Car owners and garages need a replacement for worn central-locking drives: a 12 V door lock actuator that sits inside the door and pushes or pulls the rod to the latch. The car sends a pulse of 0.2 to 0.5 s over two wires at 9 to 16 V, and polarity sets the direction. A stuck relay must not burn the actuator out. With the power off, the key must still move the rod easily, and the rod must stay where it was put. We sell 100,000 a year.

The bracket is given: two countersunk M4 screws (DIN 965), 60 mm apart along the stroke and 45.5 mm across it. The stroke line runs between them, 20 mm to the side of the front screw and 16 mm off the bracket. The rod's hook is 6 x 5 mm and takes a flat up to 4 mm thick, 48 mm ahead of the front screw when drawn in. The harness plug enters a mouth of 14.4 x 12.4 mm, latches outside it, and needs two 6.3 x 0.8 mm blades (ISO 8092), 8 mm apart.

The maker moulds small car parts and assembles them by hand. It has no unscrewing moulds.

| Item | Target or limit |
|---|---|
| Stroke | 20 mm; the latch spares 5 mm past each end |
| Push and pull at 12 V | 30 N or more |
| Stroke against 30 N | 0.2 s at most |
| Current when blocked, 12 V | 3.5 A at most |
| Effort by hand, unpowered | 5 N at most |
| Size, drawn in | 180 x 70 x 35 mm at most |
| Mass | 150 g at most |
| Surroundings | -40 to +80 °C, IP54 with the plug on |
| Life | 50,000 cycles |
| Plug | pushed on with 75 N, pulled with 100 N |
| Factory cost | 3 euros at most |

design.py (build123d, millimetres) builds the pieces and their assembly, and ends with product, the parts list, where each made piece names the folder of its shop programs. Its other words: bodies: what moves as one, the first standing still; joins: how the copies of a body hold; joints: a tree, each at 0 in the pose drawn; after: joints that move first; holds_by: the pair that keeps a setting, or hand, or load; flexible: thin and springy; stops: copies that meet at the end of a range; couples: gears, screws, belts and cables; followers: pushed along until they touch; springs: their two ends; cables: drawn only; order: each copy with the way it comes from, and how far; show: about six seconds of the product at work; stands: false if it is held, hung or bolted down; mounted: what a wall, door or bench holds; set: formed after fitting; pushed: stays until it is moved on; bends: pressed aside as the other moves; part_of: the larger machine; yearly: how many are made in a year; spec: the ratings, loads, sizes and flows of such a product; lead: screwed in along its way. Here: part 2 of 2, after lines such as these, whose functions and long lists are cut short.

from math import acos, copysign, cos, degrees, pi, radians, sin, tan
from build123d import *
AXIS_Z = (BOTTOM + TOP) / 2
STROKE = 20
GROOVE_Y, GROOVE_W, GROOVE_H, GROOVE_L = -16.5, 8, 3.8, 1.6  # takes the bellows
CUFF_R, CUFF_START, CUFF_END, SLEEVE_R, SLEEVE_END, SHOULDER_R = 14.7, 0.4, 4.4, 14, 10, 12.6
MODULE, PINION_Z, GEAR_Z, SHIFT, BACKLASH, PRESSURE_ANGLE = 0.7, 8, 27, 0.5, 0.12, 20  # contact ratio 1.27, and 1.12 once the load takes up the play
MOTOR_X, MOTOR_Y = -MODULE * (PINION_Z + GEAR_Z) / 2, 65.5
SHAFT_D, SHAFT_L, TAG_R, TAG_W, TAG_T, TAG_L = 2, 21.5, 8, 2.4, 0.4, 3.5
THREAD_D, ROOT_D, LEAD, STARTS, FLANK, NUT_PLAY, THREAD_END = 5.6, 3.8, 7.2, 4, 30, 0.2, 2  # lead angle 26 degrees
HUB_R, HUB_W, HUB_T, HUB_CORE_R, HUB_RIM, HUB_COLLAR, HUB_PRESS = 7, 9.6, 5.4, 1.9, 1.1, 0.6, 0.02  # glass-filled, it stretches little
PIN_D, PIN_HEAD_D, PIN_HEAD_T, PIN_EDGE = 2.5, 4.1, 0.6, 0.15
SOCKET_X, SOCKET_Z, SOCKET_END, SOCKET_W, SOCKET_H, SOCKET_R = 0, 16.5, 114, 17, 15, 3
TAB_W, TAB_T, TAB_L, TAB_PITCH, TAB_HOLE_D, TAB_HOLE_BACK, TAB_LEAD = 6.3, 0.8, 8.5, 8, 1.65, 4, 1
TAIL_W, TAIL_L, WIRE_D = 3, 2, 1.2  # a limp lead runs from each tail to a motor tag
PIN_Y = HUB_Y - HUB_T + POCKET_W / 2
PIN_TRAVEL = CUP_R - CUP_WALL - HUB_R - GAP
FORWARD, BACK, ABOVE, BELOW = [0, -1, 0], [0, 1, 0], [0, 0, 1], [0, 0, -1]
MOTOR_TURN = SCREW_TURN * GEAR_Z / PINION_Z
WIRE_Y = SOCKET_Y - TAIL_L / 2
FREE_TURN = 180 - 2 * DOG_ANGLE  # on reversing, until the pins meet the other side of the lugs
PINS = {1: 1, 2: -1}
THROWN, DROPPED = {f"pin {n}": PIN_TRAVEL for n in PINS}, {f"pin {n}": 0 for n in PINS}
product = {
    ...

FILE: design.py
    "stops": [
        # Both buffers meet both shells, and give up to 3 mm more as they stop the rotor
        *[{"joint": "plunger", "at": at, "between": ["Buffer-1", "Shallow shell-1"]} for at in (0, STROKE)],
        *[{"joint": f"pin {n}", "at": at, "between": [f"Drive pin-{n}", other]}
          for n in PINS for at, other in ((0, "Clutch hub-1"), (PIN_TRAVEL, "Pinion-1"))],
    ],
    # Both pins push; with the pins dropped, the key moves the plunger and turns screw and pinion, but not the motor
    "followers": [{"joint": "pinion", "between": ["Pinion-1", "Drive pin-1"], "pushed": True}],
    "couples": [
        {"follows": "screw", "drive": "pinion", "ratio": -PINION_Z / GEAR_Z, "between": ["Lead screw-1", "Pinion-1"]},
        {"follows": "plunger", "drive": "screw", "ratio": -LEAD / 360, "between": ["Plunger-1", "Lead screw-1"], "starts": STARTS},
    ],

    "springs": [
        *[{"copy": f"Pin spring-{n}", "from": ["rotor", [MOTOR_X + s * (HUB_R - HUB_RIM), PIN_Y, AXIS_Z]],
           "to": [f"pin {n}", [MOTOR_X + s * (HUB_CORE_R + PIN_HEAD_T), PIN_Y, AXIS_Z]]} for n, s in PINS.items()],
        {"copy": "Bellows-1", "from": ["housing", [0, -SLEEVE_END, AXIS_Z]], "to": ["plunger", [0, GROOVE_Y, AXIS_Z]]},
    ],
    # Each lead is soldered to a motor tag, and to a terminal's tail once the works lie in the deep shell
    "cables": [{"d": WIRE_D, "finish": f"{colour} plastic", "through": [
        ["housing", [MOTOR_X + TAG_W / 2, WIRE_Y, AXIS_Z + s * TAG_R], [1, 0, 0]],
        ["housing", [SOCKET_X - s * TAB_PITCH / 2, WIRE_Y, SOCKET_Z + s * TAIL_W / 2], [0, 0, -s]]]} for s, colour in ((1, "blue"), (-1, "green"))],
    "order": [
        {"put": ["Deep shell-1"]},
        {"put": ["Detent spring-1"], "from": BELOW, "travel": 20},
        {"put": ["Narrow detent spring-1"], "from": BELOW, "travel": 20},
        {"group": "socket", "steps": [
            {"put": ["Terminal-1", "Terminal-2"]},
            {"put": ["Connector insert-1"], "from": BACK, "travel": 20},  # it is moulded round them
            {"put": ["O-ring-1"], "from": FORWARD, "travel": 15}]},
        {"put": ["@socket"], "from": BACK, "travel": 15},
        {"group": "drive", "steps": [
            {"put": ["Motor-1", "Motor shaft-1"]},
            {"put": ["Clutch hub-1"], "from": FORWARD, "travel": 25},
            *[step for n, s in PINS.items() for step in (
                {"group": f"sprung pin {n}", "steps": [{"put": [f"Drive pin-{n}"]}, {"put": [f"Pin spring-{n}"], "from": [s, 0, 0], "travel": 6}]},
                {"put": [f"@sprung pin {n}"], "from": FORWARD, "travel": 20})],
            {"put": ["Pinion-1"], "from": FORWARD, "travel": 25}]},
        {"group": "works", "steps": [
            {"put": ["Lead screw-1"]},
            {"put": ["Bearing plate-1"], "from": FORWARD, "travel": 50},
            {"put": ["Plunger-1"], "from": FORWARD, "travel": 40, "lead": LEAD, "at": [0, 0, AXIS_Z]},
            *[{"put": [f"Buffer-{n}"], "from": [s, 0, 0], "travel": 10} for n, s in enumerate((1, -1), 1)],
            {"put": ["@drive"], "from": BACK, "travel": 25},  # into mesh, and into its bearing
            *[{"put": [copy], "from": BACK, "travel": 40} for copy in ("Thrust washer-1", "Rear bush-1")]]},
        {"put": ["@works"], "from": BELOW, "travel": 30},
        {"group": "lid", "steps": [{"put": ["Shallow shell-1"]}, {"put": ["Vent membrane-1"], "from": ABOVE, "travel": 20}]},
        {"put": ["@lid"], "from": BELOW, "travel": 25},
        {"put": ["Bellows-1"], "from": FORWARD, "travel": 55},
    ],
    "show": [
        {"move": THROWN, "seconds": 0.3}, {"move": {"motor": MOTOR_TURN}, "seconds": 2}, {"move": DROPPED, "seconds": 0.5},
        {"move": THROWN, "seconds": 0.3}, {"move": {"motor": -FREE_TURN}, "seconds": 2}, {"move": DROPPED, "seconds": 0.5},
    ],
    "spec": {
        "volts": 12, "ip": 54, "size": [60, 164, 31], "grams": 125,  # sealed with the harness plug in
        "work": [{"drive": "motor", "by": "motor", "out": "plunger", "travel": STROKE, "newtons": 30, "rated": 30}],
        "loads": [{"joint": "plunger", "newtons": 230}],  # the knock at the stop, which is more than a hand gives
    },
    "stands": False, "mounted": ["Shallow shell-1"], "part_of": "car door lock",
}
